We move heavy canisters between work cells with forklifts, which block the aisles and need licensed drivers. We want a low-profile battery-electric transport cart that one person can drive on foot.

1. Payload 4,536 kg (10,000 lb), spread out or on a rectangle of four equally loaded feet, 100 x 100 mm each, anywhere on the deck. The load's centre may lie 200 mm lengthwise and 120 mm sideways from the deck's.
2. Deck at least 2.7 x 1.1 m and no higher than 720 mm. Whole cart within 3.4 x 1.4 m.
3. Our cradles locate on four 25 mm pins standing 40 to 50 mm out of the deck, on a rectangle of 2,720 x 490 mm or 2,720 x 730 mm. Without cradles the deck must be flat.
4. Laden speed 2.5 to 4 km/h on concrete, with short ramps up to 3% and slabs up to 10 mm out of level. The outermost corner must turn within a 3.2 m radius.
5. The operator walks alongside. The cart stops when let go or when power fails, within 1 m on the level, and holds on the ramps. An emergency stop on the body.
6. 4 km laden per shift, recharged within 10 hours from an ordinary mains socket. Batteries changed with our hoist, without removing the bed.
7. Indoor use. Drips from the load must not reach the electrics. The ends come within 100 mm of the floor, to keep feet out.
8. Empty mass below 1,300 kg, for our service lift.
9. Twenty carts a year, at a works cost of 20,000 dollars each, including any tooling spread over the first year.

The maker is a general industrial-vehicle builder with machining, fabrication, sheet metal, coating and electrical assembly, and has regular suppliers of castings, forgings, extrusions, mouldings, gears and circuit boards.

## Design

**What 4.5 tonnes asks of a walking-pace cart**

I take 1,200 kg for the cart itself, so 5,736 kg rolls. At 2% rolling resistance that needs 5,736 x 9.81 x 0.02 = 1.13 kN on the level. A 3% ramp adds 1.69 kN, 2.8 kN in all. The payload is 44.5 kN, or 11.1 kN on each of four feet.

**Three points on an uneven floor**

A rigid frame on four corner wheels lifts one of them wherever a slab is out of level. I want three points: a driven wheel on each side and one steered support on the centre line. The driving axle lies 875 mm ahead of the deck's middle and the steering axis 690 mm behind it, a wheelbase of 1,565 mm.

The turning circle decides how to steer. Car-type steering at 45 degrees puts the outer rear corner at 3.24 m, too far. A turntable bogie at 60 degrees turns about a point 1,565 / tan 60 = 904 mm from the axle's middle, and the corner then sweeps 2.84 m.

With the load 200 mm back, 69% of it falls on the bogie. With about 600 kg of the cart, that makes 3.7 t. One wheel would have to carry it all and twist on the spot, so I use four 200 x 50 mm polyurethane wheels in two pairs, centred 240 mm each side of the axis. Sharing evenly, they see 930 kg each against a rating of 1,000, and mostly roll round as the bogie turns. Both pairs hang in one rocker on a 40 mm fore-and-aft pin, which lets each pair rise or fall 12 mm and shares the load between them.

**Getting torque to the wheels under a low deck**

Two wheel motors would need two controllers and two gearboxes. The cost aim settles it: one 2.2 kW, 36 V motor on a bought differential transaxle of 26:1. Its 35 mm half shafts can't carry the cart. The heavier driving wheel sees 21 kN, and only 100 mm outside a bearing that would mean 21,000 x 100 / 4,209 = 499 MPa. So the transaxle only turns, and a 12B chain on each side, 13 to 26 teeth, drives a separate stub axle in two 30210 taper roller bearings. The wheel drum wraps round the housing, so the load's line, 510 mm from the cart's middle, falls almost over the outer bearing, whose back is at 508.

Speed: 2,900 / 52 = 56 rpm on a 305 mm tyre, or 3.2 km/h. Torque: 7.2 N m x 52 x 0.87 = 326 N m, or 2.1 kN at the floor, and 860 N m at the controller's 200 A. The level takes half the continuous rating. A 3% ramp needs 429 N m, above that rating but well under the peak, which suits short ramps only.

A spring-applied 16 N m brake sits on the motor's tail. It gives 16 x 52 / 0.152 = 5.5 kN at the floor, or 0.95 m/s2. Chain losses count against the chain here: 480 N m on an axle pulls 6.1 kN, against a breaking load of 28.9.

**Turning a loaded bogie at standstill**

I estimate 0.02 x 36.3 kN x 0.24 m = 174 N m to roll the wheels round, and 0.5 x 36.3 kN x 12.5 mm = 227 N m for scrub across the treads. A 250 W worm gearmotor gives 168 N m, and a 13 to 38 tooth chain makes that 476 against 401. The worm holds the angle unpowered. A friction limiter slips at about 780 N m on the axis, so a blow on one fork doesn't break the chain. A crossed roller ring with 135 kN static capacity carries the bogie's 36 kN. The price is speed: 12 degrees a second, ten seconds from lock to lock. The steering board therefore slows the cart as the bogie turns.

**The bed**

Two 200 x 80 x 5 beams in S355 stand over the chassis sides. The worst case is two feet at the rear end, 784 mm behind the mounting: 22.2 kN x 0.784 = 17.4 kN m. With the sideways offset one beam takes 70% of it, and 12.2 kN m over 127 cm3 is 96 MPa.

For the deck I weigh 10 mm plate against 6 mm on ribs. The thicker plate adds about 118 kg; the ribs add 19. I take 6 mm S355 in three panels, with 60 x 6 ribs between the beams and 40 x 6 outside them. Steelwork asks about 1.5 to yield, or 355 / 1.5 = 237 MPa, and 5 mm plate on 50 x 5 ribs would see an estimated 290 under a foot. The sixth millimetre brings the plate to 290 x 25 / 36 = 201 MPa. A rib with a foot at the middle of its 530 mm span sees 11,100 x (530 / 4 - 100 / 8) / 7,290 = 183 MPa. Of these sums the plate's leaves the smallest margin, and it is one to load-test. The plate at the ribs' ends, 5 mm short of the beams, and the end rails under a corner foot remain to be worked out.

Eight sleeves serve both cradle patterns with four pins. Stowed nose down, a pin lies 16 mm below the surface; turned over, it stands 44 mm out. Deep boxes at both ends come down to 76 mm.

**Twenty a year**

Castings would need patterns that twenty carts must pay for, so I draw the steelwork for cutting, bending, machining and welding. Tubes that take M5 screws have 5 mm walls, one thread diameter; sills that take none have 2 mm. Closed tubes get a vent for welding and coating. Seats that must be true are machined: the slewing ring's plate after its own welding, and it is then screwed into the chassis, so no later weld can bow it. Axle housings are turned and bolted in.

**Energy, wiring and control**

Four kilometres at 1.13 kN is 1.25 kWh, about 1.8 from the batteries at 70% efficiency. Lithium would save mass that I don't need to save, so cost picks three 12 V, 115 Ah lead-acid batteries, 4.1 kWh. An on-board 15 A charger restores the 50 Ah in a little over three hours plus topping up.

Cost also picks a pendant on a coiled cord over a safety-rated radio. Its joystick senses the hand. A stop button on either side opens both the contactor's circuit and the brake coil's. Power runs in 25 mm2 cable through a 150 A fuse, isolator and contactor. Long runs lie in P-clips, and two looms from the bed plug into a rear panel, each held clear of the turning bogie. Two walls and a lid shield batteries and controls.

**Building and opening it**

Chassis, bogie and bed are welded and coated separately. Hubs are built on the bench and bolted in. The transaxle and bogie then go in from below, the wheels from the sides and the electrics from the open top. The bed comes down last, held by eight M16 bolts, then skins, tyre guards and deck. To change batteries, the middle deck panel, one screwed cross member, the lid and the clamp come off, and the middle battery lifts out, then the outer two. These have 2.5 mm to spare at the beams, less any misalignment, but once above the 20 mm liner they can move inward.

**Check against the brief**

1. Payload: to be tested. Beams, driving tyres (2.1 of 3 t) and the deck between its supports hold by calculation; they and the rest of the load path need a load test. Not shown for the plate at the ribs' ends, the end rails and the bogie wheels: two wheels on one axle can't follow the floor separately, and only 70 kg is spare. Their shares have to be worked out, and higher-rated wheels chosen if one passes 1,000 kg.
2. Deck 3,050 x 1,213 mm at 643, for 2,700 x 1,100 at 720: met. Overall 3,050 x 1,292 over gauge screws and stop buttons, within 3,400 x 1,400: met.
3. Pins 25 mm thick and 44 high, for 40 to 50, both patterns, flat deck with pins stowed 16 mm down: met.
4. Speed 3.2 km/h straight ahead, for 2.5 to 4, and corner radius 2.84 m, within 3.2: met. At full lock the speed falls to 0.8 km/h; does that suit the buyer? Slabs: the rocker's 12 mm of travel follows them, but rolling over a sharp 10 mm edge is to be tested; from standstill the laden cart can't climb one: missed. Can the buyer ramp such edges at 3%, over 10 / 0.03 = 333 mm? Ramps: to be tested. With the load at its rearmost corner, the lighter driving wheel carries about 470 kg, and through the differential the pair grips only 3.7 kN at a friction of 0.4, against 2.8 needed.
5. Stopping: 0.4 m centred and 0.6 m at that worst offset, of 1 m allowed, by calculation without the brake's delay; holding needs 1.7 kN. Both to be tested. A high load also takes weight off the driving wheels, so its height must be asked of the buyer. Holding after a chain breaks: missed. This is the only brake, and one broken chain disables it, which on a ramp lets the cart roll away. Each stub axle needs its own spring-applied brake; torque and room have to be worked out. Emergency stop: met. A single button on the right, where the pendant's cord also hangs, would leave the left side without one, so each side has its own.
6. Range and recharge: to be tested; by calculation a shift takes 1.8 of the 4.1 kWh. Battery change with the bed in place, middle one first: met.
7. End gap 76 mm, under 100: met. Drips: missed; the lid leaves a slot under each beam, and the charger and both motors lie outside the bay, with only the deck above them. The deck's seams and screws need seals that outlast battery changes, and charger and motors need covers that let them cool; both have to be worked out, then tested. The driving tyres run flush with the deck's edge, where they could catch a foot, so each has a steel guard 15 mm outside it. It comes down to 40 mm from the floor and turns in ahead of and behind the tyre. At 1,256 mm over both, the guards stay inside the stop buttons' width.
8. Mass: about 1,190 kg by the volumes drawn; to be weighed. I allow 5% more for plate tolerances, welds and wiring, which leaves 1,300 - 1,250 = 50 kg for axle brakes, seals and covers.
9. Cost: not costed. One motor, lead-acid batteries, the corded pendant and the absence of casting patterns serve it; the added brakes and the welding jigs don't.

**To do next**

1. Get the buyer's answer on slab edges, speed in turns and the load's height.
2. Size the axle brakes, work out the bogie wheels' shares, the bed's open stresses, the deck's seals and the covers, then draw what follows from them.
3. Build one cart, weigh and cost it, and run the tests above. Release only once it passes: the model that follows has no axle brakes, deck seals or covers for charger and motors yet.

design.py (build123d, millimetres) builds the pieces and their assembly, and ends with product, the parts list, where each made piece names the folder of its shop programs. Its other words: bodies: what moves as one, the first standing still; joins: how the copies of a body hold; joints: a tree, each at 0 in the pose drawn; stops: copies that meet at the end of a range; couples: gears, screws, belts and cables; rolls: how it runs on the floor; cables: drawn only; order: each copy with the way it comes from, and how far; show: about six seconds of the product at work; along: threaded on before the wire is fixed; carries: the load of its use; yearly: how many are made in a year; spec: the ratings, loads, sizes and flows of such a product; drives: what moves each axis; tools: tool points with their payload. Part 1 of 4:

FILE: design.py
"""Low-profile battery transfer cart for 4,536 kg: a bridge-shaped bed on a chain-driven chassis with a power-steered bogie.

x runs from the REV end to the FWD end, y to the cart's left, z up from the floor.
"""
import math
from functools import cache

from build123d import *


# ---------------------------------------------------------------- bed
BED_L, BED_W, DECK_Z = 3050, 1220, 643
DECK_T, DECK_BEND, DECK_LIP = 6, 10, 40
SKIN_T, SKIN_R, SKIN_CORNER_R = 3, 9, 16
END_SKIN_T = 2
SKIRT_Z, BOX_Z, BOX_X = 379, 76, 1153  # lower edges of skirt and end boxes; inner face of a box
SEAM_X, SEAM_GAP = 517, 1
PANEL_SCREW = 5  # M5 for deck, skins and cable clips: a tapped wall is one diameter thick
RAIL = (50, 50, 5, 10)  # tubes: wide, high, wall, corner radius
SILL = (50, 50, 2, 4)
STAY = (50, 30, 2, 4)
MIDDLE_SILL = (100, 50, 2, 4)
BEAM = (80, 200, 5, 10)
CROSS, LIGHT_CROSS, CAP_T = (60, 100, 5, 10), (60, 100, 3, 10), 3
BEAM_Y, STAY_Y, STAY_TOP = 305, 100, 618
FRAME_TOP, FRAME_X, FRAME_Y = DECK_Z - DECK_T, BED_L / 2 - 8, BED_W / 2 - SKIN_T
RAIL_W = RAIL[0]
RAIL_Y, RAIL_Z = FRAME_Y - RAIL_W / 2, FRAME_TOP - RAIL_W / 2
CORNER_X, INNER_X = FRAME_X - RAIL_W / 2, BOX_X + RAIL_W / 2
SILL_Z, SKIRT_RAIL_Z = BOX_Z + RAIL_W / 2, SKIRT_Z + RAIL_W / 2
POST_L = FRAME_TOP - RAIL_W - BOX_Z
BEAM_Z, CROSS_Z = FRAME_TOP - BEAM[1] / 2, FRAME_TOP - CROSS[1] / 2
BEAM_END, OUTRIGGER_L = FRAME_X - RAIL_W - CAP_T, FRAME_Y - RAIL_W - CAP_T - BEAM_Y - BEAM[0] / 2
OUTRIGGER_Y = BEAM_Y + BEAM[0] / 2 + OUTRIGGER_L / 2
PANEL_MID_X = 1013
VENT_D = 6.5
MEMBER_PLATE, MEMBER_SCREW_X, MEMBER_SCREW_Z = (140, 108, 8), 54, 588  # the centre member is screwed in, and lifts out for the batteries
BOSS_D, BOSS_L, BOSS_TAP = 24, BEAM[0] + 6, 22  # its screws' bosses, welded through the beams
DECK_RIB, EDGE_RIB, RIB_GAP = (6, 60), (6, 40), 5  # thick and high: under the deck panels, between the beams and outside them
DECK_RIB_X, EDGE_RIB_X = (182, 335, 692, 838, 1320), (258, 765, 1255)  # no field of the deck is wider than 212
EDGE_BAY = (BEAM_Y + BEAM[0] / 2, FRAME_Y - RAIL_W)

SEAM_SCREW, SKIN_SEAM_SCREW = 15, 26  # screws to either side of a seam
DECK_ROW_Y = (-RAIL_Y, -BEAM_Y, 0, BEAM_Y, RAIL_Y)
CENTRE_ROW_Y = (155, 465)
TOP_ROW_Z, POST_ROW_Z = 609, (SILL_Z, 323, 545)
TOP_ROW_X, SKIRT_ROW_X = (988, 1429), (745, 855, 975, 1085)
TYRE_GUARD_X, TYRE_GUARD_L, TYRE_GUARD_GAP, TYRE_GUARD_Z = 915, 440, 15, (40, 426)  # middle, length, distance from the tyre, lower and upper edge
TYRE_GUARD_RETURN = (213, 332)  # wide and high; one ahead of the tyre and one behind
TYRE_GUARD_SCREWS = [(x, SKIRT_RAIL_Z) for x in SKIRT_ROW_X]  # at the FWD end these hold skin and guard together
DECK_MIDDLE_SCREWS = [(e * (SEAM_X - SEAM_SCREW), y) for e in (-1, 1) for y in DECK_ROW_Y] + [(0, s * y) for s in (-1, 1) for y in CENTRE_ROW_Y]
DECK_END_SCREWS = [(x, y) for x in (SEAM_X + SEAM_SCREW, PANEL_MID_X, CORNER_X) for y in DECK_ROW_Y]
DECK_SCREWS = DECK_MIDDLE_SCREWS + [(e * x, y) for e in (-1, 1) for x, y in DECK_END_SCREWS]
MIDDLE_SKIN_SCREWS = [(x, z) for x in (SKIN_SEAM_SCREW - SEAM_X, 0, SEAM_X - SKIN_SEAM_SCREW) for z in (SKIRT_RAIL_Z, TOP_ROW_Z)]
L_SKIN_SCREWS = ([(x, TOP_ROW_Z) for x in (SEAM_X + SKIN_SEAM_SCREW, *TOP_ROW_X)] + [(x, SKIRT_RAIL_Z) for x in (SEAM_X + SKIN_SEAM_SCREW, *SKIRT_ROW_X, INNER_X)]
                 + [(INNER_X, SILL_Z)] + [(CORNER_X, z) for z in POST_ROW_Z])
SIDE_SCREWS = MIDDLE_SKIN_SCREWS + [(e * x, z) for e in (-1, 1) for x, z in L_SKIN_SCREWS]
END_SKIN_SCREWS = [(s * RAIL_Y, z) for s in (-1, 1) for z in POST_ROW_Z]

PIN_X, PIN_SHANK = 1360, 30
PIN_NOSE, PIN_PLAY = 25, 0.5
PIN_L, PIN_SINK = 60, 10  # shank and nose are each this long; a stowed pin lies this far down its sleeve
PIN_HOLE = PIN_SHANK + 3  # in the deck, with room for sleeves that welding places
SLEEVE_D, SLEEVE_L = 40, 100  # a stowed pin's nose hangs out below, and a hand in the end box pushes it up
PIN_Y = (BEAM_Y - (BEAM[0] + SLEEVE_D) / 2, BEAM_Y + (BEAM[0] + SLEEVE_D) / 2)

PAD_W, PAD_BOLT_X, PAD_BOLT_Y = 120, 30, 228  # bed mounts
BED_PAD_T, BED_PAD_Y, BED_PAD_HOLE = 15, (195, 355), 20  # wide holes: both frames are welded
CHASSIS_PAD_T, CHASSIS_PAD_Y = 20, 200
BED_PAD_HOLES, CHASSIS_PAD_HOLES = ([(e * PAD_BOLT_X, PAD_BOLT_Y - y) for e in (-1, 1)] for y in (BED_PAD_Y[0], CHASSIS_PAD_Y))

STOP_X, STOP_Z = -1337, 379
STOP_COLLAR, STOP_HEAD, STOP_RISE, STOP_TRAVEL = 48, 46, 36, 5
GUARD_X, GUARD_SCREW_Z, GUARD_RISE, COVER_SCREW_Z, COVER_RISE = 51, 28, 12, 52, 56
GAUGE_AT, GAUGE_SCREWS = (450, 500), [(-34, 0), (34, 0)]  # in the REV end's skin, near the stop button
GAUGE_HOLES = [(GAUGE_AT[0] + u, GAUGE_AT[1] + v) for u, v in GAUGE_SCREWS]
SHEET_T, SHEET_BEND = 2, 2  # guards, covers and pendant

# ---------------------------------------------------------------- drive axle
AXLE_X, TYRE_D, TYRE_W = 875, 304.8, 100  # 12 in press-on tyres
AXLE_Z = TYRE_D / 2
BAND_D, DRUM_D, DRUM_BORE, WHEEL_Y = 256, 228.6, 203, 410
DRUM_SHOULDER, DRUM_SHOULDER_T = 236, 4
DISC_D, DISC_T, DISC_Y, DISC_LEAD = 205, 15, 547, 1
STUDS, STUD_CIRCLE, STUD_HOLE, WHEEL_PILOT = 6, 90, 13, 60
STUD_SEAT, STUD_L, STUD_HEAD = 12.5, 43, (18, 4)  # a stud is pressed in from behind, up to its head, and ends 3 short of its nut's cap
CHEEK_Y, CHEEK_T = 402, 12  # outer face
HOUSING_PILOT, HOUSING_TAIL, HOUSING_BORE = 110, 105, 80
HOUSING_FLANGE, HOUSING_FLANGE_T, HOUSING_SCREWS, HOUSING_CIRCLE = 156, 13, 6, 134
HOUSING_Y, NIPPLE_Y = (288, 522), 360
TAIL_RING, TAIL_RING_FLANGE, TAIL_RING_T = 120, 132, 12  # floats in the chassis side until it is welded, on a mandrel through both cheeks
WELD_PLAY = 0.4  # in a second bore that welding lines up with a first
TAPER_BORE, TAPER_OD, TAPER_T, TAPER_B, TAPER_C = 50, 90, 21.75, 20, 17  # bearing 30210
CONE_Y = (311, 508)  # backs of the inner and the outer cone
CONE_SPACER, CONE_SPACER_L = (60.3, 5), CONE_Y[1] - CONE_Y[0] - 2 * TAPER_B  # tube; the ring nut clamps both cones against it, and its length sets their play
SEAL_D, SEAL_OD, SEAL_W, SEAL_SINK, SEAL_SLEEVE_L = 60, 95, 10, 1, 25  # the inner seal runs on a sleeve between cone and ring nut
RING_NUT_D, RING_NUT_W, RING_NUT_PITCH = 70, 14, 1.5
RING_NUT_Y = CONE_Y[0] - SEAL_SLEEVE_L  # the nut stands clear of the housing, where a hook spanner takes it
AXLE_FLANGE, AXLE_FLANGE_T = 114, 16  # the housing's screws pass it
SPROCKET_SEAT, SPROCKET_SEAT_Y, WHEEL_SPROCKET_L = 40, 269, 60
AXLE_KEY, SHAFT_KEY, BRAKE_KEY = (12, 8, 56, 5), (8, 7, 40, 4), (6, 6, 20, 3.5)  # DIN 6885: wide, high, long, sunk
KEY_TURNS = (0, 180)  # two keys in each sprocket, counted as 1.5: 107 MPa at the brake's 480 N m on an axle, and at 260 N m on a pinion
END_WASHER_D, END_WASHER_T, END_GAP = 54, 6, 1  # a shaft ends short of its hub, so that the washer clamps

# ---------------------------------------------------------------- chains (ISO 606 12B-1) and transaxle
PITCH, ROLLER_D, TOOTH_W = 19.05, 12.07, 11.1
PINION_TEETH, WHEEL_TEETH, STEER_TEETH = 13, 26, 38
DRIVE_LINKS, STEER_LINKS = 50, 54
PINION_BORE, PINION_HUB, PINION_L = 30, 56, 44


def pitch_radius(teeth):
    return PITCH / 2 / math.sin(math.pi / teeth)


def chain_centres(teeth, links):
    """The distance from a pinion to its wheel at which a chain of so many links is taut."""
    centres = links * PITCH / 3
    for _ in range(20):
        lean = math.asin((pitch_radius(teeth) - pitch_radius(PINION_TEETH)) / centres)
        centres = (links - PINION_TEETH * (0.5 - lean / math.pi) - teeth * (0.5 + lean / math.pi)) * PITCH / 2 / math.cos(lean)
    return centres


CHAIN_TILT, CHAIN_Y = 10, 240.5
TRANS_X = AXLE_X - chain_centres(WHEEL_TEETH, DRIVE_LINKS) * math.cos(math.radians(CHAIN_TILT))
TRANS_Z = AXLE_Z + chain_centres(WHEEL_TEETH, DRIVE_LINKS) * math.sin(math.radians(CHAIN_TILT))
WHEEL_TURN = 7 * 360 / WHEEL_TEETH - CHAIN_TILT
FIRST_STAGE, SECOND_STAGE = (12, 60), (15, 78)  # pitch radii of pinion and gear: 5 x 5.2 = 26 to 1
COUNTER_X = -sum(SECOND_STAGE)
MOTOR_X = COUNTER_X - sum(FIRST_STAGE)
CASE_Z, CASE_R, CASE_WALL, DIFF_Z = (20, 105), 88, 6, 76  # along the half shafts, toward the cart's right
MOTOR_R, MOTOR_END, MOTOR_STUD_Z = 78, -210, -170
FOOT_H, FOOT_Y, FOOT_X, FOOT_BOLT_X, TENSION = 62, 150, 56, 42, 16
LUG, LUG_X, LUG_DROP, JACK_L = (40, 28, 16), 664, 13, 50  # jack screws push the transaxle's feet against the chains' pull
BRAKE_D, BRAKE_L, BRAKE_CIRCLE = 128, 57, 112
RELEASE_R, RELEASE_L = 82, 135  # the hand release is cranked out through the left side

# ---------------------------------------------------------------- steering bogie
STEER_X, STEER_RANGE = -690, 60
ROLL_D, ROLL_W, ROLL_HUB, ROLL_BORE = 200, 50, 60, 25
FORK_L, FORK_T, FORK_Y, FORK_GAP = 284, 12, 300, 123  # FORK_Y: inner face of the outer fork
TIE, TIE_X, TIE_Z, TIE_HOLE = (33.7, 4), 119, 190, 24
BOGIE_Z, BOGIE_T = 240, 20
BOGIE_AXLE_HEAD = 36
BOGIE_PLATE = (280, 270, 30)  # long, wide, corner radius
# Both forks make a rocker that swings on a fore-and-aft pin under the turret: the cart stands on three points, and the two wheel pairs share their load
ROCKER_Z, FORK_TOP_Y, PIVOT_Z = 221, 100, 171  # underside and inner edge of a fork's top; the pin
BOGIE_RIB_X, BOGIE_RIB_H, BOGIE_RIB_T = 95, (100, 70), 20  # high at the pin, and at the forks
PIVOT_D, PIVOT_TIP, PIVOT_PLAY = 40, 30, 2  # end play at each lug: welding places both the lugs and the ribs
BUSH_OD, BUSH_FLANGE, BUSH_FLANGE_T = 50, 65, 5
PIVOT_LUG_X, PIVOT_LUG_W, PIVOT_LUG_R = BOGIE_RIB_X + BOGIE_RIB_T / 2 + BUSH_FLANGE_T + PIVOT_PLAY, 140, 40
ROCK_ARM = Vector(BOGIE_Z - PIVOT_Z, BOGIE_PLATE[1] / 2)  # from the pin to the bogie plate's edge, where a fork's top stops the rocker
ROCK = math.degrees(math.acos((ROCKER_Z + FORK_T - PIVOT_Z) / ROCK_ARM.length) - math.atan2(ROCK_ARM.Y, ROCK_ARM.X))
INNER_FORK_Y = FORK_Y - FORK_GAP - FORK_T
HUB_Z, HUB_PILOT, HUB_FLANGE, HUB_FLANGE_T, HUB_BODY, HUB_H, HUB_SPIGOT_H = BOGIE_Z + BOGIE_T, 60, 204, 24, 165, 52, 20
STEER_SPROCKET_T, STEER_SPROCKET_CIRCLE = 10, 186
SLEW_D, SLEW_OD, SLEW_B, SLEW_PITCH, SLEW_N, SLEW_INNER, SLEW_OUTER = 115, 240, 28, 178, 12, 139, 217
SLEW_Z, SLEW_SEAT, SLEW_SINK, SLEW_OPENING = HUB_Z + HUB_H, SLEW_OD + 0.15, 4, 190
STEER_PLATE_Z, STEER_PLATE_T, STEER_PLATE_L, STEER_RIB_X = SLEW_Z + SLEW_B - SLEW_SINK, 20, 320, 140
STEER_TOP = STEER_PLATE_Z + STEER_PLATE_T
LEDGE, LEDGE_GAP, LEDGE_HOLE = (40, 20), 2, 14.5  # the machined steering plate is screwed up against two ledges, so no weld bows its seat
LEDGE_SCREW_X = (-120, 0, 120)
STEER_CHAIN_Z = HUB_Z + HUB_FLANGE_T + STEER_SPROCKET_T / 2
WORM_X, WORM_BOX, WORM_BOLT, WORM_NOSE = chain_centres(STEER_TEETH, STEER_LINKS), (120, 130), 45, 60
TONGUE_Y, WORM_JACK_Z, WORM_JACK_L = 112, 20, 70  # a jack screw in the front rib pushes the gearmotor against the chain's pull
TROUGH_X, TROUGH_W, TROUGH_DEEP, TROUGH_SCREW_Y = (175, 325), 170, 70, 99  # guard under the steering pinion
POST_D, POST_H, POST_R, OVERRUN = 30, 60, 160, 5  # hard stops, met just past the range
POST_ANGLE = STEER_RANGE + OVERRUN + 2 * math.degrees(math.asin(POST_D / 2 / POST_R))
TARGET_R, TRIP, SENSOR_GAP = 210, 2, 4  # a limit switch sees the edge of a second post so many degrees past the range
SENSOR_ANGLE = STEER_RANGE + TRIP + math.degrees(math.asin(POST_D / 2 / TARGET_R))
MAGNET_H, MAGNET_TAP, MAGNET_GAP = 10, 12, 2  # the potentiometer reads a magnet on the turret across an air gap, and bears 1.5 off centre
RING_COVER_D, BOGIE_SWEEP = 236, 352  # the radius that the turning forks need

# ---------------------------------------------------------------- chassis
CHASSIS_Y, SIDE_T, FLOOR_Z, FLOOR_T, WALL_T = 300, 8, 116, 8, 5
INSIDE_Y, CHASSIS_TOP = CHASSIS_Y - SIDE_T, FRAME_TOP - BEAM[1] - BED_PAD_T
TRAY_X, TRAY_Y = (-56, 296), 338
LEDGE_Y = INSIDE_Y - LEDGE[0] / 2
LEDGE_SCREWS = [(x, s * LEDGE_Y) for s in (-1, 1) for x in LEDGE_SCREW_X]
TUBE_X, TUBE_Z, TUBE_PLAY = (745, 985), 358, 1.6  # cross tubes from cheek to cheek
FRONT_X, FRONT_Z = 1024, (125, 290)
PAD_X = (STEER_X, sum(TUBE_X) / 2)
SHELF_X, SHELF_Y, SHELF_T, SHELF_Z = (486, LUG_X + 22), 112, 12, TRANS_Z + FOOT_H
GUARD_Y, GUARD_W, GUARD_SCREW_Y, GUARD_REAR_X, GUARD_FRONT_Z = 240, 102, 20, 516, 165  # chain guards
GUARD_HOLE, HOOD_W = 8, 108
SHELF_HOLES = [(GUARD_REAR_X, GUARD_Y + k * GUARD_SCREW_Y) for k in (-1, 1)]
JIG_D, AXLE_JIG = 9, [(AXLE_X + u, AXLE_Z + 40) for u in (-100, 100)]  # for the welding jig and the mill's table
STEER_JIG = [(a * 100, b * 200) for a in (-1, 1) for b in (-1, 1)]
SIDE_OUTLINE = [(-356, FLOOR_Z), (TRAY_X[1], FLOOR_Z), (523, 142), (570, 142), (855, 52, 30), (940, 52, 30), (1036, 128, 20), (1036, CHASSIS_TOP, 8),
                (-865, CHASSIS_TOP, 8), (-865, 300, 20), (-305, 300, 15), (-322, 195, 30), (-356, 150, 10)]
LEFT_OUTLINE = [*SIDE_OUTLINE[:2], (380, 104), (690, 104), *SIDE_OUTLINE[4:]]  # deeper under the brake's window
BRAKE_WINDOW_W, BRAKE_WINDOW_RISE = BRAKE_D + TENSION, 22  # the brake comes off through it
CHEEK_OUTLINE = [(477, 330, 10), (483, 203, 45), (762, 54, 40), (FRONT_X, 54, 60), (FRONT_X, CHASSIS_TOP, 8), (690, CHASSIS_TOP, 30)]
REAR_BOLTS = ((-316, 137), (-289, 207))
REAR_T, REAR_BEND, REAR_WEB, REAR_FLANGE, REAR_SPAN = 3, 3, 19, 35, (-14, 158)  # sloping rear panel
REAR_SOCKETS = ((-260, 14), (-260, 60))  # y, and distance up the slope
ISOLATOR_AT, ISOLATOR_BOLT = (-207, 200), (19, 32)
HORN_AT, HORN_BOLT = (351, 206), 13.5
INLET_AT, EARTH_AT = (325, 250), (325, 150)  # on the left side
BATTERY, BATTERY_X, BATTERY_PITCH, BATTERY_POST = (330, 173, 220), 118, 176, 125  # group 31; the outer two pass the beams by 2.5
HANDLE_X, HANDLE_W, HANDLE_H = 152, 100, 24
BATTERY_CASE, BAY_L, LINER_T = (324, 167), 344, 20  # a foam liner takes the cases, whatever their scatter
BULKHEAD_X, BULKHEAD_TOP = (BATTERY_X - BAY_L / 2 - WALL_T, BATTERY_X + BAY_L / 2), 290
# Two splash walls and a lid close the bay of electrics and batteries; the cable runs leave by the walls' upper corners
SPLASH_X, SPLASH_Z, SPLASH_T, SPLASH_FLANGE, SPLASH_NOTCH = (-276, BULKHEAD_X[1] + 1), BULKHEAD_TOP + 2, 3, 34, (42, 56)
BAY_LID_W, BAY_LID_SCREW = 520, (22, 200)  # the lid passes between the beams
BAY_LID_SCREWS = [(x + e * BAY_LID_SCREW[0], s * BAY_LID_SCREW[1]) for e, x in zip((-1, 1), SPLASH_X) for s in (-1, 1)]
CLAMP, CLAMP_ROD_Y = (40, 10), 281
CLAMP_RODS = [(BATTERY_X, s * CLAMP_ROD_Y) for s in (-1, 1)]
HEAT_PLATE, HEAT_X, HEAT_SCREW = (200, 540, 8), -167, (85, 255)
HEAT_Z = FLOOR_Z + HEAT_PLATE[2]
CONTROLLER_AT, CONTACTOR_AT, FUSE_AT, BOARD_AT, FUSE_BLOCK_AT = (0, 13), (42, -110), (-55, -140), (0, 155), (0, 236)  # on the heat plate
CONTROLLER_HOLES = [(a * 80, b * 64) for a in (-1, 1) for b in (-1, 1)]
CONTACTOR_HOLES, FUSE_HOLES, FUSE_BLOCK_HOLES = [(-44, 0), (44, 0)], [(0, -58), (0, 58)], [(-48, 0), (48, 0)]
BRANCH_FUSE_AT, BRANCH_FUSE_HOLES = ((20, -200), (60, -200)), [(0, -34), (0, 34)]  # for the fuse block and the charger
STEER_FUSE_AT = (35, -256)  # lies along x
BOARD, BOARD_RISE = (150, 100, 1.6), 4
THERMAL_PAD, THERMAL_PAD_AT = (46, 36), (45, 6)  # under the board's four MOSFETs
BOARD_HOLES = [(a * (BOARD[0] / 2 - 6), b * (BOARD[1] / 2 - 6)) for a in (-1, 1) for b in (-1, 1)]
BOARD_PLUGS = {"supply": (45, 41), "motor": (45, -41), "controls": (6, -42), "angle": (-18, -42), "left limit": (-35, -42), "right limit": (-51, -42)}
DEVICES = [(CONTROLLER_AT, CONTROLLER_HOLES), (CONTACTOR_AT, CONTACTOR_HOLES), (FUSE_AT, FUSE_HOLES), (FUSE_BLOCK_AT, FUSE_BLOCK_HOLES), *[(at, BRANCH_FUSE_HOLES) for at in BRANCH_FUSE_AT],
           (STEER_FUSE_AT, [(v, u) for u, v in BRANCH_FUSE_HOLES])]
DEVICE_SCREWS = [(x + u, y + v) for (x, y), screws in DEVICES for u, v in screws]
BOARD_SCREWS = [(BOARD_AT[0] + u, BOARD_AT[1] + v) for u, v in BOARD_HOLES]
HEAT_SCREWS = [(a * HEAT_SCREW[0], b * HEAT_SCREW[1]) for a in (-1, 1) for b in (-1, 1)]
FLOOR_SCREWS = [(HEAT_X + u, v) for u, v in HEAT_SCREWS]
CHARGER_SCREW_Y, CHARGER_Z, FOOT_T = 55, TUBE_Z + CROSS[1] / 2, 5

# ---------------------------------------------------------------- cable runs in P-clips
CLIP_W, CLIP_T, CLIP_LEG = 12, 1.4, 8  # band; the screw stands so far from the bundle
CLIP_H = 2 * CLIP_T + 0.2
RUNS = {  # the wall's y, bundle diameter, height, screws above (1) or below (-1), x of each clip
    "motor": (INSIDE_Y, 22, 397, 1, (-58, 190, 345)),
    "steering": (INSIDE_Y, 13, 400, 1, (-470, -262)),
    "mains": (INSIDE_Y, 13, 337, -1, (470, 640)),
    "charger": (-INSIDE_Y, 13, 400, 1, (-20, 250, 600)),
    "pendant": (BEAM[0] / 2 - BEAM_Y, 16, 476, -1, (-830, -560)),
    "stop": (BEAM[0] / 2 - BEAM_Y, 13, 504, 1, (-1100, -830, -560)),
}
DROPS, DROP_Z = {"pendant": (-424, -1), "stop": (-388, 1)}, 325  # x, and screw behind (-1) or ahead (1): a clip on the right side keeps each loom out of the bogie's sweep


def clip_screws(*runs):
    return [(x, z + way * (d / 2 + CLIP_LEG)) for _, d, z, way, places in map(RUNS.get, runs) for x in places]


LEFT_CLIPS, RIGHT_CLIPS, BEAM_CLIPS = clip_screws("motor", "steering", "mains"), clip_screws("charger"), clip_screws("pendant", "stop")
RIGHT_CLIPS += [(x + way * (RUNS[run][1] / 2 + CLIP_LEG), DROP_Z) for run, (x, way) in DROPS.items()]

# ---------------------------------------------------------------- pendant
PENDANT, PENDANT_AT = (145, 110, 92), (-965, -475)
PENDANT_SCREW_X, PENDANT_SCREW_Z = 38, 20
PENDANT_TAB = (24, 30)
GLAND_Z, STICK_AT, BUTTON_AT, TOGGLE_AT, KEY_AT = 22, (0, 0), (44, 0), (-52, 0), (-12, 54)
STICK_H, STICK_TILT = 160, 15
CORD_D, COIL_R, COIL_PITCH, COIL_BEND = 7, 11, (8.2, 11), 40  # pitch where it hangs straight, and round a bend
CORD_DROP_Y, SOCKET_X, SOCKET_Z = -BED_W / 2 - 22, -914, 356
TAB, SOCKET_HOLE, PLUG_L = (50, 150, 5), 20.5, 52
LOOM_D = {"pendant": 16, "stop": 12}

CLEAR = {4: 4.5, 5: 5.5, 6: 6.6, 8: 9, 10: 11, 12: 13.5, 16: 17.5}  # ISO 273 clearance holes
M6_WASHER, M8_WASHER, M10_WASHER, M12_WASHER, M16_WASHER, M20_WASHER = (6.4, 18, 1.6), (8.4, 16, 1.6), (10.5, 20, 2), (13, 37, 3), (17, 30, 3), (21, 60, 4)
LOCK_WASHER, LEDGE_WASHER = (12.2, 21.1, 2.5), (13, 24, 2.5)
CLINCH = {4: (5.4, 7.9, 2), 5: (6.4, 8.7, 2), 6: (8.7, 11, 4)}  # shank, body, height
DECK_SINK = 2.24 * PANEL_SCREW  # ISO 10642
SIDES = ENDS = (-1, 1)
X, Y, Z = Vector(1, 0, 0), Vector(0, 1, 0), Vector(0, 0, 1)
ON = (Align.CENTER, Align.CENTER, Align.MIN)
UNDER = (Align.CENTER, Align.CENTER, Align.MAX)


# ================================================================ sketches and features that many pieces share
def outline(points):
    """A polygon through (x, y) points; a third number rounds that corner."""
    with BuildSketch() as sketch:
        Polygon(*[p[:2] for p in points], align=None)
        for x, y, radius in [p for p in points if len(p) == 3]:
            fillet(sketch.vertices().sort_by_distance((x, y, 0))[0], radius)
    return sketch.sketch


def half_section(points):
    """A profile of (radius, z) points, to be revolved about z."""
    return Plane.XZ * outline(points)


def bent_section(points, t, radius):
    """Sheet of thickness t to the left of a line of points, bent with that inside radius at each corner."""
    line = [Vector(*p) for p in points]
    left = [Vector(0, 0, 1).cross(b - a).normalized() for a, b in zip(line, line[1:])]
    one, other = [points[0]], [tuple(line[0] + left[0] * t)[:2]]
    for corner, a, b in zip(line[1:], left, left[1:]):
        turns_left = a.cross(b).Z > 0
        mitre = corner + (a + b) * (t / (1 + a.dot(b)))
        one.append((corner.X, corner.Y, radius + t * turns_left))
        other.append((mitre.X, mitre.Y, radius + t * (not turns_left)))
    return outline([*one, points[-1], tuple(line[-1] + left[-1] * t)[:2], *other[::-1]])


def circle_of(diameter, count, first=0):
    return [polar(diameter / 2, first + 360 * k / count) for k in range(count)]


def polar(radius, angle):
    return radius * math.cos(math.radians(angle)), radius * math.sin(math.radians(angle))


def facing(at, way, along=None):
    """The place at a point whose z points one way, and whose x points along another."""
    return Plane(origin=at, x_dir=along, z_dir=way).location


def holes(diameter, points, plane=Plane.XY, depth=None):
    """Drills the piece being built at points of a plane."""
    with Locations(*[plane.location * Pos(*p) for p in points]):
        Hole(diameter / 2, depth)


def tube(section, length, top=(), side=(), vent=False):
    """Rectangular tube along x, tapped at (x, y) in its top and at (x, z) in its -y side. One that is welded shut has a vent."""
    wide, high, wall, radius = section
    with BuildPart() as part:
        with BuildSketch(Plane.YZ):
            RectangleRounded(wide, high, radius)
            RectangleRounded(wide - 2 * wall, high - 2 * wall, radius - wall, mode=Mode.SUBTRACT)
        extrude(amount=length / 2, both=True)
        if top:
            holes(PANEL_SCREW, top, Plane.XY.offset(high / 2), wall + 1)
        if side:
            holes(PANEL_SCREW, side, Plane.XZ.offset(wide / 2), wall + 1)
        if vent:
            holes(VENT_D, [(0, 0)], Plane.XY.offset(-high / 2), wall + 1)
    return part.part


@cache
def make_beam():
    with BuildPart() as beam:
        add(tube(BEAM, 2 * BEAM_END, top=[(x, 0) for x, y in DECK_SCREWS if y == BEAM_Y and abs(x) < CORNER_X], side=[(-x, z - BEAM_Z) for x, z in BEAM_CLIPS], vent=True))
        holes(BOSS_D, [(e * MEMBER_SCREW_X, MEMBER_SCREW_Z - BEAM_Z) for e in ENDS], Plane.XZ)
    return beam.part


@cache
def make_beam_boss():
    with BuildPart() as boss:
        Cylinder(BOSS_D / 2, BOSS_L, align=UNDER)
        Hole(6, BOSS_TAP)
    return boss.part


def tube_cap(section):
    with BuildPart() as cap:
        with BuildSketch():
            RectangleRounded(*section[:2], section[3])
        extrude(amount=CAP_T)
    return cap.part


@cache
def make_beam_cap():
    return tube_cap(BEAM)


@cache
def make_outrigger_cap():
    return tube_cap(CROSS)


@cache
def make_top_rail():
    return tube(RAIL, 2 * (FRAME_X - RAIL_W), top=[(x, 0) for x, y in DECK_SCREWS if y == RAIL_Y and abs(x) < CORNER_X],
                side=[(x, z - RAIL_Z) for x, z in SIDE_SCREWS if z == TOP_ROW_Z], vent=True)


@cache
def make_skirt_rail():
    return tube(RAIL, 2 * BOX_X, side=[(x, 0) for x, z in SIDE_SCREWS if z == SKIRT_RAIL_Z and abs(x) < BOX_X], vent=True)


@cache
def make_end_rail():
    return tube(RAIL, 2 * FRAME_Y, top=[(y, 0) for y in DECK_ROW_Y])


@cache
def make_corner_post():
    screws = [(z - BOX_Z - POST_L / 2, 0) for z in POST_ROW_Z]
    return tube(RAIL, POST_L, top=screws, side=screws)


@cache
def make_inner_post():
    return tube(RAIL, POST_L, side=[(z - BOX_Z - POST_L / 2, 0) for z in (SILL_Z, SKIRT_RAIL_Z)])


@cache
def make_hanger():
    return tube(SILL, RAIL_Z - SKIRT_RAIL_Z - RAIL_W, vent=True)


@cache
def make_side_sill():
    return tube(SILL, CORNER_X - INNER_X - RAIL_W, vent=True)


@cache
def make_cross_sill():
    return tube(SILL, 2 * RAIL_Y - RAIL_W, vent=True)


@cache
def make_middle_sill():
    return tube(MIDDLE_SILL, 2 * RAIL_Y - RAIL_W, vent=True)


@cache
def make_stay():
    return tube(STAY, STAY_TOP - BOX_Z)


@cache
def make_cross_member():
    return tube(CROSS, 2 * BEAM_Y - BEAM[0], top=[(0, 0)], vent=True)


@cache
def make_seam_member():
    return tube(CROSS, 2 * BEAM_Y - BEAM[0], top=[(0, -SEAM_SCREW), (0, SEAM_SCREW)], vent=True)


@cache
def make_centre_member():
    return tube(CROSS, 2 * (BEAM_Y - MEMBER_PLATE[2]) - BEAM[0], top=[(s * CENTRE_ROW_Y[0], 0) for s in SIDES], vent=True)


@cache
def make_member_plate():
    """The pair is screwed to the beams while the centre member is tacked between them, so it fits its own bed."""
    wide, high, t = MEMBER_PLATE
    with BuildPart() as plate:
        with BuildSketch():
            with Locations((0, FRAME_TOP - high / 2)):
                RectangleRounded(wide, high, 8)
        extrude(amount=t)
        holes(CLEAR[12], [(e * MEMBER_SCREW_X, MEMBER_SCREW_Z) for e in ENDS])
    return plate.part


@cache
def make_box_member():
    return tube(LIGHT_CROSS, 2 * BEAM_Y - BEAM[0], vent=True)


@cache
def make_outrigger():
    return tube(LIGHT_CROSS, OUTRIGGER_L, vent=True)


@cache
def make_centre_outrigger():
    return tube(CROSS, OUTRIGGER_L, top=[(CENTRE_ROW_Y[1] - OUTRIGGER_Y, 0)], vent=True)


@cache
def make_bed_pad():
    with BuildPart() as pad:
        Box(PAD_W, BED_PAD_Y[1] - BED_PAD_Y[0], BED_PAD_T, align=(Align.CENTER, Align.MIN, Align.MIN))
        holes(BED_PAD_HOLE, BED_PAD_HOLES)
    return pad.part


@cache
def make_socket_tab():
    wide, high, t = TAB
    with BuildPart() as tab:
        with BuildSketch():
            with Locations((0, high / 2 - wide / 2)):
                RectangleRounded(wide, high, 8)
            Circle(SOCKET_HOLE / 2, mode=Mode.SUBTRACT)
        extrude(amount=t)
    return tab.part


SLEEVE_BORE = [((PIN_SHANK + PIN_PLAY) / 2 + 1, 0), ((PIN_SHANK + PIN_PLAY) / 2, -1), ((PIN_SHANK + PIN_PLAY) / 2, -PIN_SINK - PIN_L),
               ((PIN_NOSE + PIN_PLAY) / 2 + 0.6, -PIN_SINK - PIN_L), ((PIN_NOSE + PIN_PLAY) / 2, -PIN_SINK - PIN_L - 0.6)]


@cache
def make_pin_sleeve():
    with BuildPart() as sleeve:
        revolve(half_section([*SLEEVE_BORE, ((PIN_NOSE + PIN_PLAY) / 2, -SLEEVE_L), (SLEEVE_D / 2, -SLEEVE_L), (SLEEVE_D / 2, 0)]), Axis.Z)
    return sleeve.part


PIN_PROFILE = [(PIN_NOSE / 2 - 5, PIN_L), (PIN_NOSE / 2, PIN_L - 20, 10), (PIN_NOSE / 2, 0, 0.8), (PIN_SHANK / 2 - 0.5, 0), (PIN_SHANK / 2, -0.5), (PIN_SHANK / 2, 1 - PIN_L), (PIN_SHANK / 2 - 1, -PIN_L)]


@cache
def make_guide_pin():
    """Stowed nose down; turned over, its nose stands 44 above the deck."""
    with BuildPart() as pin:
        revolve(half_section([(0, PIN_L), *PIN_PROFILE, (0, -PIN_L)]), Axis.Z)
    return pin.part


# ================================================================ deck and skins
def countersink(points):
    with Locations(*[(x, y, DECK_T) for x, y in points]):
        CounterSinkHole(CLEAR[PANEL_SCREW] / 2, DECK_SINK / 2, DECK_T + 1, 90)


@cache
def make_middle_deck():
    with BuildPart() as deck:
        Box(2 * SEAM_X - SEAM_GAP, 2 * FRAME_Y - SEAM_GAP, DECK_T, align=ON)
        countersink(DECK_MIDDLE_SCREWS)
    return deck.part


@cache
def make_end_deck():
    with BuildPart() as deck:
        section = bent_section([(SEAM_X + SEAM_GAP / 2, 0), (BED_L / 2 - DECK_T, 0), (BED_L / 2 - DECK_T, DECK_T - DECK_LIP)], DECK_T, DECK_BEND)
        extrude(Plane.XZ * section, FRAME_Y - SEAM_GAP / 2, both=True)
        countersink(DECK_END_SCREWS)
        holes(PIN_HOLE, [(PIN_X, s * y) for s in SIDES for y in PIN_Y])
    return deck.part


def rib(section, span):
    """Flat bar on edge, along y, stitch welded under a deck panel; it lifts off with the panel."""
    with BuildPart() as bar:
        Box(section[0], span - 2 * RIB_GAP, section[1], align=UNDER)
    return bar.part


@cache
def make_deck_rib():
    return rib(DECK_RIB, 2 * BEAM_Y - BEAM[0])


@cache
def make_edge_rib():
    return rib(EDGE_RIB, EDGE_BAY[1] - EDGE_BAY[0])


@cache
def make_middle_skin():
    with BuildPart() as skin:
        with BuildSketch():
            with Locations((0, (DECK_Z + SKIRT_Z) / 2)):
                RectangleRounded(2 * SEAM_X - SEAM_GAP, DECK_Z - SKIRT_Z, SKIN_R)
        extrude(amount=SKIN_T)
        holes(CLEAR[PANEL_SCREW], MIDDLE_SKIN_SCREWS)
    return skin.part


@cache
def make_corner_skin():
    seam = SEAM_X + SEAM_GAP / 2
    with BuildPart() as skin:
        extrude(outline([(seam, SKIRT_Z, SKIN_R), (BOX_X, SKIRT_Z, 3), (BOX_X, BOX_Z, SKIN_R), (BED_L / 2, BOX_Z, SKIN_R), (BED_L / 2, DECK_Z, SKIN_CORNER_R), (seam, DECK_Z, SKIN_R)]), SKIN_T)
        holes(CLEAR[PANEL_SCREW], L_SKIN_SCREWS)
    return skin.part


@cache
def make_stop_skin():
    with BuildPart() as skin:
        add(make_corner_skin())
        holes(22.3, [(-STOP_X, STOP_Z)])  # IEC 60947-5-1 panel hole
        holes(CLEAR[4], [(-STOP_X + a * GUARD_X, STOP_Z + b * GUARD_SCREW_Z) for a in (-1, 1) for b in (-1, 1)])
        holes(CLEAR[5], [(-STOP_X, STOP_Z + b * COVER_SCREW_Z) for b in (-1, 1)])
    return skin.part


@cache
def make_end_skin():
    top = DECK_Z - DECK_LIP - SEAM_GAP
    with BuildPart() as skin:
        with BuildSketch():
            with Locations((0, (top + BOX_Z) / 2)):
                RectangleRounded(2 * FRAME_Y - SEAM_GAP, top - BOX_Z, SKIN_R)
        extrude(amount=END_SKIN_T)
        holes(CLEAR[PANEL_SCREW], END_SKIN_SCREWS)
    return skin.part


@cache
def make_gauge_skin():
    with BuildPart() as skin:
        add(make_end_skin())
        holes(52.5, [GAUGE_AT])
        holes(CLEAR[4], GAUGE_HOLES)
    return skin.part


def hat(length, span, rise, width):
    """A strip along x with a raised middle, standing on z = 0."""
    line = [(-length / 2, 0), (-span / 2, 0), (-span / 2, rise), (span / 2, rise), (span / 2, 0), (length / 2, 0)]
    extrude(Plane.XZ * bent_section(line, SHEET_T, SHEET_BEND), width / 2, both=True)


@cache
def make_stop_guard():
    with BuildPart() as guard:
        hat(2 * GUARD_SCREW_Z + 14, 30, GUARD_RISE, 14)
        holes(CLEAR[4], [(e * GUARD_SCREW_Z, 0) for e in ENDS])
    return guard.part


@cache
def make_stop_cover():
    """Shields the stop button's contacts inside the open end box."""
    with BuildPart() as cover:
        hat(2 * COVER_SCREW_Z + 20, 72, COVER_RISE, 50)
        holes(CLINCH[5][0], [(e * COVER_SCREW_Z, 0) for e in ENDS])
    return cover.part


@cache
def make_tyre_guard():
    """Keeps feet from a drive tyre. y = 0 is the skin's outer face, and z is the cart's."""
    low, high = TYRE_GUARD_Z
    with BuildPart() as guard:
        line = [(0, high), (0, SKIRT_Z + 3), (TYRE_GUARD_GAP, SKIRT_Z + 3), (TYRE_GUARD_GAP, low)]
        extrude(Plane.YZ * bent_section(line, SKIN_T, SKIN_T), TYRE_GUARD_L / 2, both=True)
        holes(CLEAR[PANEL_SCREW], [(x - TYRE_GUARD_X, z) for x, z in TYRE_GUARD_SCREWS], Plane.XZ)
    return guard.part


@cache
def make_tyre_guard_return():
    with BuildPart() as plate:
        Box(SKIN_T, *TYRE_GUARD_RETURN)
    return plate.part


# ================================================================ chassis weldment; upright plates are drawn in the cart's x and z
def side_plate(points):
    with BuildSketch() as side:
        add(outline(points))
        with Locations(*[(x, TUBE_Z - TUBE_PLAY / 2) for x in TUBE_X]):  # the side hangs on the tubes
            RectangleRounded(CROSS[0] + TUBE_PLAY, CROSS[1] + TUBE_PLAY, CROSS[3], mode=Mode.SUBTRACT)
        with Locations((AXLE_X, AXLE_Z)):
            Circle(TAIL_RING / 2 + 1, mode=Mode.SUBTRACT)
        with Locations(*REAR_BOLTS):
            Circle(CLEAR[8] / 2, mode=Mode.SUBTRACT)
        with Locations(*AXLE_JIG):
            Circle(JIG_D / 2, mode=Mode.SUBTRACT)
    return side.sketch


@cache
def make_right_side():
    with BuildPart() as side:
        extrude(side_plate(SIDE_OUTLINE), SIDE_T)
        holes(25, [ISOLATOR_AT])
        holes(CLEAR[6], [(ISOLATOR_AT[0] + e * ISOLATOR_BOLT[0], ISOLATOR_AT[1] + ISOLATOR_BOLT[1]) for e in ENDS])
        holes(CLEAR[8], [(HORN_AT[0] + e * HORN_BOLT, HORN_AT[1]) for e in ENDS])
        holes(PANEL_SCREW, RIGHT_CLIPS)
    return side.part


@cache
def make_left_side():
    with BuildPart() as side:
        extrude(side_plate(LEFT_OUTLINE), SIDE_T)
        with BuildSketch():
            with Locations((TRANS_X + MOTOR_X, TRANS_Z + BRAKE_WINDOW_RISE / 2)):
                SlotCenterToCenter(BRAKE_WINDOW_RISE, BRAKE_WINDOW_W, rotation=90)
        extrude(amount=SIDE_T, mode=Mode.SUBTRACT)
        holes(40.5, [INLET_AT])
        holes(CLEAR[6], [EARTH_AT])  # masked bright
        holes(PANEL_SCREW, LEFT_CLIPS)
    return side.part


TAIL_RING_PROFILE = [(TAIL_RING / 2 - 0.5, 0), (TAIL_RING / 2, 0.5), (TAIL_RING / 2, SIDE_T), (TAIL_RING_FLANGE / 2, SIDE_T), (TAIL_RING_FLANGE / 2, TAIL_RING_T)]
TAIL_RING_BORE = [(HOUSING_TAIL / 2 + 1, TAIL_RING_T), (HOUSING_TAIL / 2, TAIL_RING_T - 1), (HOUSING_TAIL / 2, 0)]


@cache
def make_tail_ring():
    with BuildPart() as ring:
        revolve(half_section([*TAIL_RING_PROFILE, *TAIL_RING_BORE]), Axis.Z)
    return ring.part


CHEEK_SCREWS = [(AXLE_X + u, AXLE_Z + v) for u, v in circle_of(HOUSING_CIRCLE, HOUSING_SCREWS)]


@cache
def make_cheek():
    with BuildPart() as cheek:
        extrude(outline(CHEEK_OUTLINE), CHEEK_T)
        holes(HOUSING_PILOT, [(AXLE_X, AXLE_Z)])
        holes(12, CHEEK_SCREWS)
        holes(JIG_D, AXLE_JIG)
    return cheek.part


@cache
def make_cross_tube():
    return tube(CROSS, 2 * (CHEEK_Y - CHEEK_T), top=[(s * CHARGER_SCREW_Y, 0) for s in SIDES], vent=True)


@cache
def make_floor():
    """Carries electrics and batteries; the tray's lip stands out on both sides."""
    rear, (back, front) = SIDE_OUTLINE[0][0], TRAY_X
    half = [(rear, CHASSIS_Y), (back, CHASSIS_Y), (back, TRAY_Y, 20), (front, TRAY_Y, 20)]
    with BuildPart() as floor:
        extrude(outline([*[(p[0], -p[1], *p[2:]) for p in half], *half[::-1]]), FLOOR_T)
        with BuildSketch():
            with Locations(*[(BATTERY_X, k * BATTERY_PITCH) for k in (-1, 0, 1)]):
                SlotOverall(250, 100)  # drains under the batteries
            with Locations((STEER_X, 0)):
                Circle(BOGIE_SWEEP)
        extrude(amount=FLOOR_T, mode=Mode.SUBTRACT)
        holes(6, FLOOR_SCREWS)
        holes(8, CLAMP_RODS)
    return floor.part


@cache
def make_bulkhead():
    with BuildPart() as wall:
        with BuildSketch():
            Rectangle(2 * INSIDE_Y, BULKHEAD_TOP - FLOOR_Z, align=(Align.CENTER, Align.MIN))
            with Locations(*[(k * BATTERY_PITCH, (BULKHEAD_TOP - FLOOR_Z) / 2) for k in (-1, 0, 1)]):
                SlotOverall(130, 80, mode=Mode.SUBTRACT)  # air for the batteries
        extrude(amount=WALL_T)
    return wall.part


@cache
def make_splash_wall():
    """Its flange, toward +x, carries the lid."""
    high, (notch_w, notch_h) = CHASSIS_TOP - SPLASH_Z, SPLASH_NOTCH
    with BuildPart() as wall:
        extrude(Plane.XZ * bent_section([(SPLASH_T, 0), (SPLASH_T, high - SPLASH_T), (SPLASH_FLANGE, high - SPLASH_T)], SPLASH_T, REAR_BEND), INSIDE_Y, both=True)
        with BuildSketch(Plane.YZ):
            with Locations(*[(s * INSIDE_Y, high) for s in SIDES]):
                RectangleRounded(2 * notch_w, 2 * notch_h, 10)
        extrude(amount=SPLASH_FLANGE, mode=Mode.SUBTRACT)
        holes(PANEL_SCREW, [(BAY_LID_SCREW[0], s * BAY_LID_SCREW[1]) for s in SIDES])
    return wall.part


@cache
def make_bay_lid():
    with BuildPart() as lid:
        with BuildSketch():
            with Locations((sum(SPLASH_X) / 2, 0)):
                RectangleRounded(SPLASH_X[1] - SPLASH_X[0] + 2 * SPLASH_FLANGE, BAY_LID_W, 10)
        extrude(amount=SHEET_T)
        holes(CLEAR[6], BAY_LID_SCREWS)  # a size up, for walls that welding places
    return lid.part


@cache
def make_battery_liner():
    with BuildPart() as liner:
        with BuildSketch():
            Rectangle(BAY_L, 2 * INSIDE_Y)
            with GridLocations(0, BATTERY_PITCH, 1, 3):
                RectangleRounded(*BATTERY_CASE, 8, mode=Mode.SUBTRACT)
            with Locations(*[(0, s * INSIDE_Y) for s in SIDES]):
                RectangleRounded(30, 42, 8, mode=Mode.SUBTRACT)  # for the rods' nuts
        extrude(amount=LINER_T)
    return liner.part


@cache
def make_front_plate():
    with BuildPart() as plate:
        with BuildSketch():
            with Locations((0, sum(FRONT_Z) / 2)):
                Rectangle(2 * INSIDE_Y, FRONT_Z[1] - FRONT_Z[0])
                SlotOverall(340, 100, mode=Mode.SUBTRACT)  # reaches the axle bolts
        extrude(amount=WALL_T)
        holes(GUARD_HOLE, [(s * GUARD_Y + k * GUARD_SCREW_Y, GUARD_FRONT_Z) for s in SIDES for k in (-1, 1)])
    return plate.part


@cache
def make_shelf():
    """The transaxle hangs under two of these, and slides in the slots to tension the chains."""
    with BuildPart() as shelf:
        with BuildSketch():
            add(outline([(SHELF_X[0], SHELF_Y + 70, 10), (SHELF_X[0] + 35, SHELF_Y, 10), (SHELF_X[1], SHELF_Y, 10), (SHELF_X[1], INSIDE_Y), (SHELF_X[0], INSIDE_Y)]))
            with Locations(*[(TRANS_X + e * FOOT_BOLT_X, FOOT_Y) for e in ENDS]):
                SlotCenterToCenter(TENSION, 12, mode=Mode.SUBTRACT)
        extrude(amount=SHELF_T)
        holes(6, SHELF_HOLES)
    return shelf.part


@cache
def make_jack_lug():
    """Welded under a shelf."""
    with BuildPart() as lug:
        Box(*LUG, align=(Align.CENTER, Align.MAX, Align.MIN))
        holes(10, [(0, -LUG_DROP)])
    return lug.part


@cache
def make_chain_hood():
    """Roofs a drive chain from the shelf to the front plate."""
    with BuildPart() as hood:
        Box(FRONT_X - SHELF_X[1], HOOD_W, SKIN_T, align=(Align.MIN, Align.CENTER, Align.MIN))
    return hood.part


@cache
def make_chassis_pad():
    with BuildPart() as pad:
        Box(PAD_W, INSIDE_Y - CHASSIS_PAD_Y, CHASSIS_PAD_T, align=(Align.CENTER, Align.MIN, Align.MIN))
        holes(16, CHASSIS_PAD_HOLES)
    return pad.part


SENSORS = [polar(TARGET_R, 180 + s * SENSOR_ANGLE) for s in SIDES]
RING_COVER_SCREWS = circle_of(SLEW_OUTER, 4, 45)
WORM_BOLTS = [(a * WORM_BOLT, b * WORM_BOLT) for a in (-1, 1) for b in (-1, 1)]
TROUGH_SCREWS = [(x, s * TROUGH_SCREW_Y) for x in (TROUGH_X[0] + 25, TROUGH_X[1] - 25) for s in SIDES]

@cache
def make_steering_plate():
    """The slewing ring sits in its underside, and the gearmotor slides on its tongue."""
    half = [(-STEER_PLATE_L / 2, INSIDE_Y - LEDGE_GAP), (STEER_PLATE_L / 2, INSIDE_Y - LEDGE_GAP), (STEER_PLATE_L / 2, TONGUE_Y, 12), (WORM_X + 80, TONGUE_Y, 12)]
    with BuildPart() as plate:
        with BuildSketch():
            add(outline([*[(p[0], -p[1], *p[2:]) for p in half], *half[::-1]]))
            Circle(SLEW_OPENING / 2, mode=Mode.SUBTRACT)
            with Locations((WORM_X, 0)):
                SlotCenterToCenter(TENSION, WORM_NOSE + 4, mode=Mode.SUBTRACT)
                with Locations(*WORM_BOLTS):
                    SlotCenterToCenter(TENSION, CLEAR[8], mode=Mode.SUBTRACT)
        extrude(amount=STEER_PLATE_T)
        Cylinder(SLEW_SEAT / 2, SLEW_SINK, align=ON, mode=Mode.SUBTRACT)
        holes(8, circle_of(SLEW_OUTER, SLEW_N))
        holes(6, RING_COVER_SCREWS + TROUGH_SCREWS)
        holes(18, SENSORS)
        holes(JIG_D, STEER_JIG)
        holes(LEDGE_HOLE, LEDGE_SCREWS)
    return plate.part


@cache
def make_steering_ledge():
    """Welded along its top and its ends, so that its underside stays flat."""
    with BuildPart() as ledge:
        Box(STEER_PLATE_L, *LEDGE, align=ON)
        holes(12, [(x, 0) for x in LEDGE_SCREW_X])
    return ledge.part


@cache
def make_steering_rib():
    with BuildPart() as rib:
        Box(2 * (INSIDE_Y - LEDGE[0] - FORK_T), CHASSIS_TOP - STEER_TOP - 6, FORK_T, align=(Align.CENTER, Align.MIN, Align.CENTER))
        holes(10, [(0, WORM_JACK_Z)])
    return rib.part


@cache
def make_pinion_trough():
    """Hangs from the steering plate, whose underside is z = 0."""
    (back, front), side, edge = TROUGH_X, TROUGH_W / 2, TROUGH_SCREW_Y + 10
    with BuildPart() as trough:
        line = [(edge, 0), (side, 0), (side, SHEET_T - TROUGH_DEEP), (-side, SHEET_T - TROUGH_DEEP), (-side, 0), (-edge, 0)]
        extrude(Plane.YZ.offset(back) * bent_section(line, SHEET_T, SHEET_BEND), front - back, dir=X)
        extrude(Plane.XZ * bent_section([(front - 10, -TROUGH_DEEP), (front + 7, -TROUGH_DEEP), (front + 7, -3)], SHEET_T, SHEET_BEND), side - 4, both=True)
        holes(CLEAR[6], TROUGH_SCREWS)
    return trough.part


@cache
def make_stop_post():
    with BuildPart() as post:
        Cylinder(POST_D / 2, POST_H, align=ON)
    return post.part


@cache
def make_ring_cover():
    with BuildPart() as cover:
        Cylinder(RING_COVER_D / 2, SKIN_T, align=ON)
        holes(CLEAR[6], RING_COVER_SCREWS)
        holes(10.3, [(0, 0)])
    return cover.part


GUARD_LINE = [(GUARD_REAR_X - 10, SHELF_Z - SHEET_T), (530, SHELF_Z - SHEET_T), (530, 157), (858, 52), (935, 52), (FRONT_X, FRONT_Z[0]), (FRONT_X, GUARD_FRONT_Z + 15)]


@cache
def make_chain_guard():
    with BuildPart() as guard:
        extrude(bent_section(GUARD_LINE, SHEET_T, SHEET_BEND), GUARD_W / 2, both=True)
        across = [(0, k * GUARD_SCREW_Y) for k in (-1, 1)]
        holes(GUARD_HOLE, across, Plane((GUARD_REAR_X, SHELF_Z, 0), (1, 0, 0), (0, 1, 0)), 2 * SHEET_T)
        holes(CLINCH[6][0], across, Plane((FRONT_X, GUARD_FRONT_Z, 0), (0, 1, 0), (1, 0, 0)), 2 * SHEET_T)
    return guard.part


@cache
def make_guard_wall():
    """Closes the guard toward the cart's middle, with a notch for the pinion's hub."""
    top = SHELF_Z - 4
    with BuildPart() as wall:
        with BuildSketch():
            add(outline([(GUARD_LINE[1][0], top, 3), *[(*p, 4) for p in GUARD_LINE[2:-1]], (FRONT_X - 1, top, 3)]))
            with Locations((TRANS_X, top)):
                RectangleRounded(PINION_HUB + TENSION + 8, 2 * (top - TRANS_Z) + PINION_HUB + 8, 30, mode=Mode.SUBTRACT)
        extrude(amount=SHEET_T)
    return wall.part


@cache
def make_rear_panel():
    """Its x runs up the slope from the lower bolts, its z out to the rear."""
    side = INSIDE_Y - M8_WASHER[2]  # washers take up the welded chassis' scatter
    line = [(side, REAR_WEB - REAR_FLANGE), (side, REAR_WEB), (-side, REAR_WEB), (-side, REAR_WEB - REAR_FLANGE)]
    with BuildPart() as panel:
        extrude(Plane.YZ.offset(REAR_SPAN[0]) * bent_section(line, REAR_T, REAR_BEND), REAR_SPAN[1] - REAR_SPAN[0])
        holes(CLEAR[8], [(0, 0), (math.dist(*REAR_BOLTS), 0)], Plane.XZ)
        holes(SOCKET_HOLE, [(up, y) for y, up in REAR_SOCKETS])
    return panel.part


@cache
def make_heat_plate():
    with BuildPart() as plate:
        Box(*HEAT_PLATE, align=ON)
        holes(CLEAR[6], HEAT_SCREWS)
        holes(5, DEVICE_SCREWS)
        holes(4, BOARD_SCREWS)
    return plate.part


@cache
def make_battery_clamp():
    with BuildPart() as bar:
        Box(CLAMP[0], 2 * INSIDE_Y - 2, CLAMP[1], align=ON)
        holes(CLEAR[8], [(0, s * CLAMP_ROD_Y) for s in SIDES])
    return bar.part


@cache
def make_steering_board():
    with BuildPart() as board:
        Box(*BOARD, align=ON)
        holes(4.3, BOARD_HOLES)
    return board.part


# ================================================================ drive axle; z points out from the cart's middle; behind the wheel's disc
HOUSING_IN, HOUSING_OUT = (y - CHEEK_Y for y in HOUSING_Y)
HOUSING_R = 53
INNER_CUP, OUTER_CUP = CONE_Y[0] + TAPER_T - CHEEK_Y, CONE_Y[1] - TAPER_T - CHEEK_Y
HOUSING_TAIL_PROFILE = [(HOUSING_TAIL / 2 - 1, HOUSING_IN), ((HOUSING_TAIL - WELD_PLAY) / 2, HOUSING_IN + 1), ((HOUSING_TAIL - WELD_PLAY) / 2, HOUSING_IN + 22), (HOUSING_R, HOUSING_IN + 28), (HOUSING_R, -CHEEK_T - 6),
                        (HOUSING_PILOT / 2 - 0.08, -CHEEK_T - 2), (HOUSING_PILOT / 2 - 0.08, 0), (HOUSING_FLANGE / 2 - 1, 0), (HOUSING_FLANGE / 2, 1)]
HOUSING_NOSE_PROFILE = [(53, HOUSING_OUT), (54, HOUSING_OUT - 1), (54, HOUSING_FLANGE_T, 2), (HOUSING_FLANGE / 2 - 1, HOUSING_FLANGE_T), (HOUSING_FLANGE / 2, HOUSING_FLANGE_T - 1)]
CUP_SEAT, SEAL_SEAT = TAPER_OD - 0.08, SEAL_OD - 0.08  # pressed, by twice the bore's tolerance


def housing_bore(mouth, way, cup):
    """From the mouth inward: the seal's seat and shoulder, then the cup's."""
    step = mouth + way * (SEAL_SINK + SEAL_W)
    return [(SEAL_OD / 2 + 0.4, mouth), (SEAL_SEAT / 2, mouth + way), (SEAL_SEAT / 2, step), (TAPER_OD / 2 + 0.5, step), (CUP_SEAT / 2, step + way * 1.5), (CUP_SEAT / 2, cup), (HOUSING_BORE / 2, cup)]


HOUSING_TAIL_BORE, HOUSING_NOSE_BORE = housing_bore(HOUSING_IN, 1, INNER_CUP), housing_bore(HOUSING_OUT, -1, OUTER_CUP)
NIPPLE = facing((HOUSING_R, 0, NIPPLE_Y - CHEEK_Y), X, Z)


@cache
def make_axle_housing():
    """z = 0 is the flange's seat on the cheek."""
    with BuildPart() as housing:
        revolve(half_section([*HOUSING_TAIL_PROFILE, *HOUSING_NOSE_PROFILE[::-1], *HOUSING_NOSE_BORE, *HOUSING_TAIL_BORE[::-1]]), Axis.Z)
        holes(CLEAR[12], circle_of(HOUSING_CIRCLE, HOUSING_SCREWS))
        holes(6, [(0, 0)], Plane(NIPPLE), HOUSING_R - HOUSING_BORE / 2 + 1)
    return housing.part


AXLE_END, AXLE_SHOULDER = SPROCKET_SEAT_Y - WHEEL_SPROCKET_L + END_GAP - CONE_Y[1], SPROCKET_SEAT_Y - CONE_Y[1]
AXLE_THREAD = (AXLE_SHOULDER, RING_NUT_Y + 3 - CONE_Y[1])
AXLE_RELIEF, AXLE_TAP = (47.6, 3), 28  # thread relief: diameter and width; depth of the M12 in the end
AXLE_FACE, AXLE_KEY_Z = DISC_Y - CONE_Y[1], AXLE_END + AXLE_KEY[2] / 2
CONE_SEAT, SLIDING_SEAT = TAPER_BORE + 0.02, TAPER_BORE - 0.02  # ground: m6 for the outer cone, g6 for the inner one, which slides on and is clamped
WAIST_Z = CONE_Y[0] + TAPER_B + 2 - CONE_Y[1]
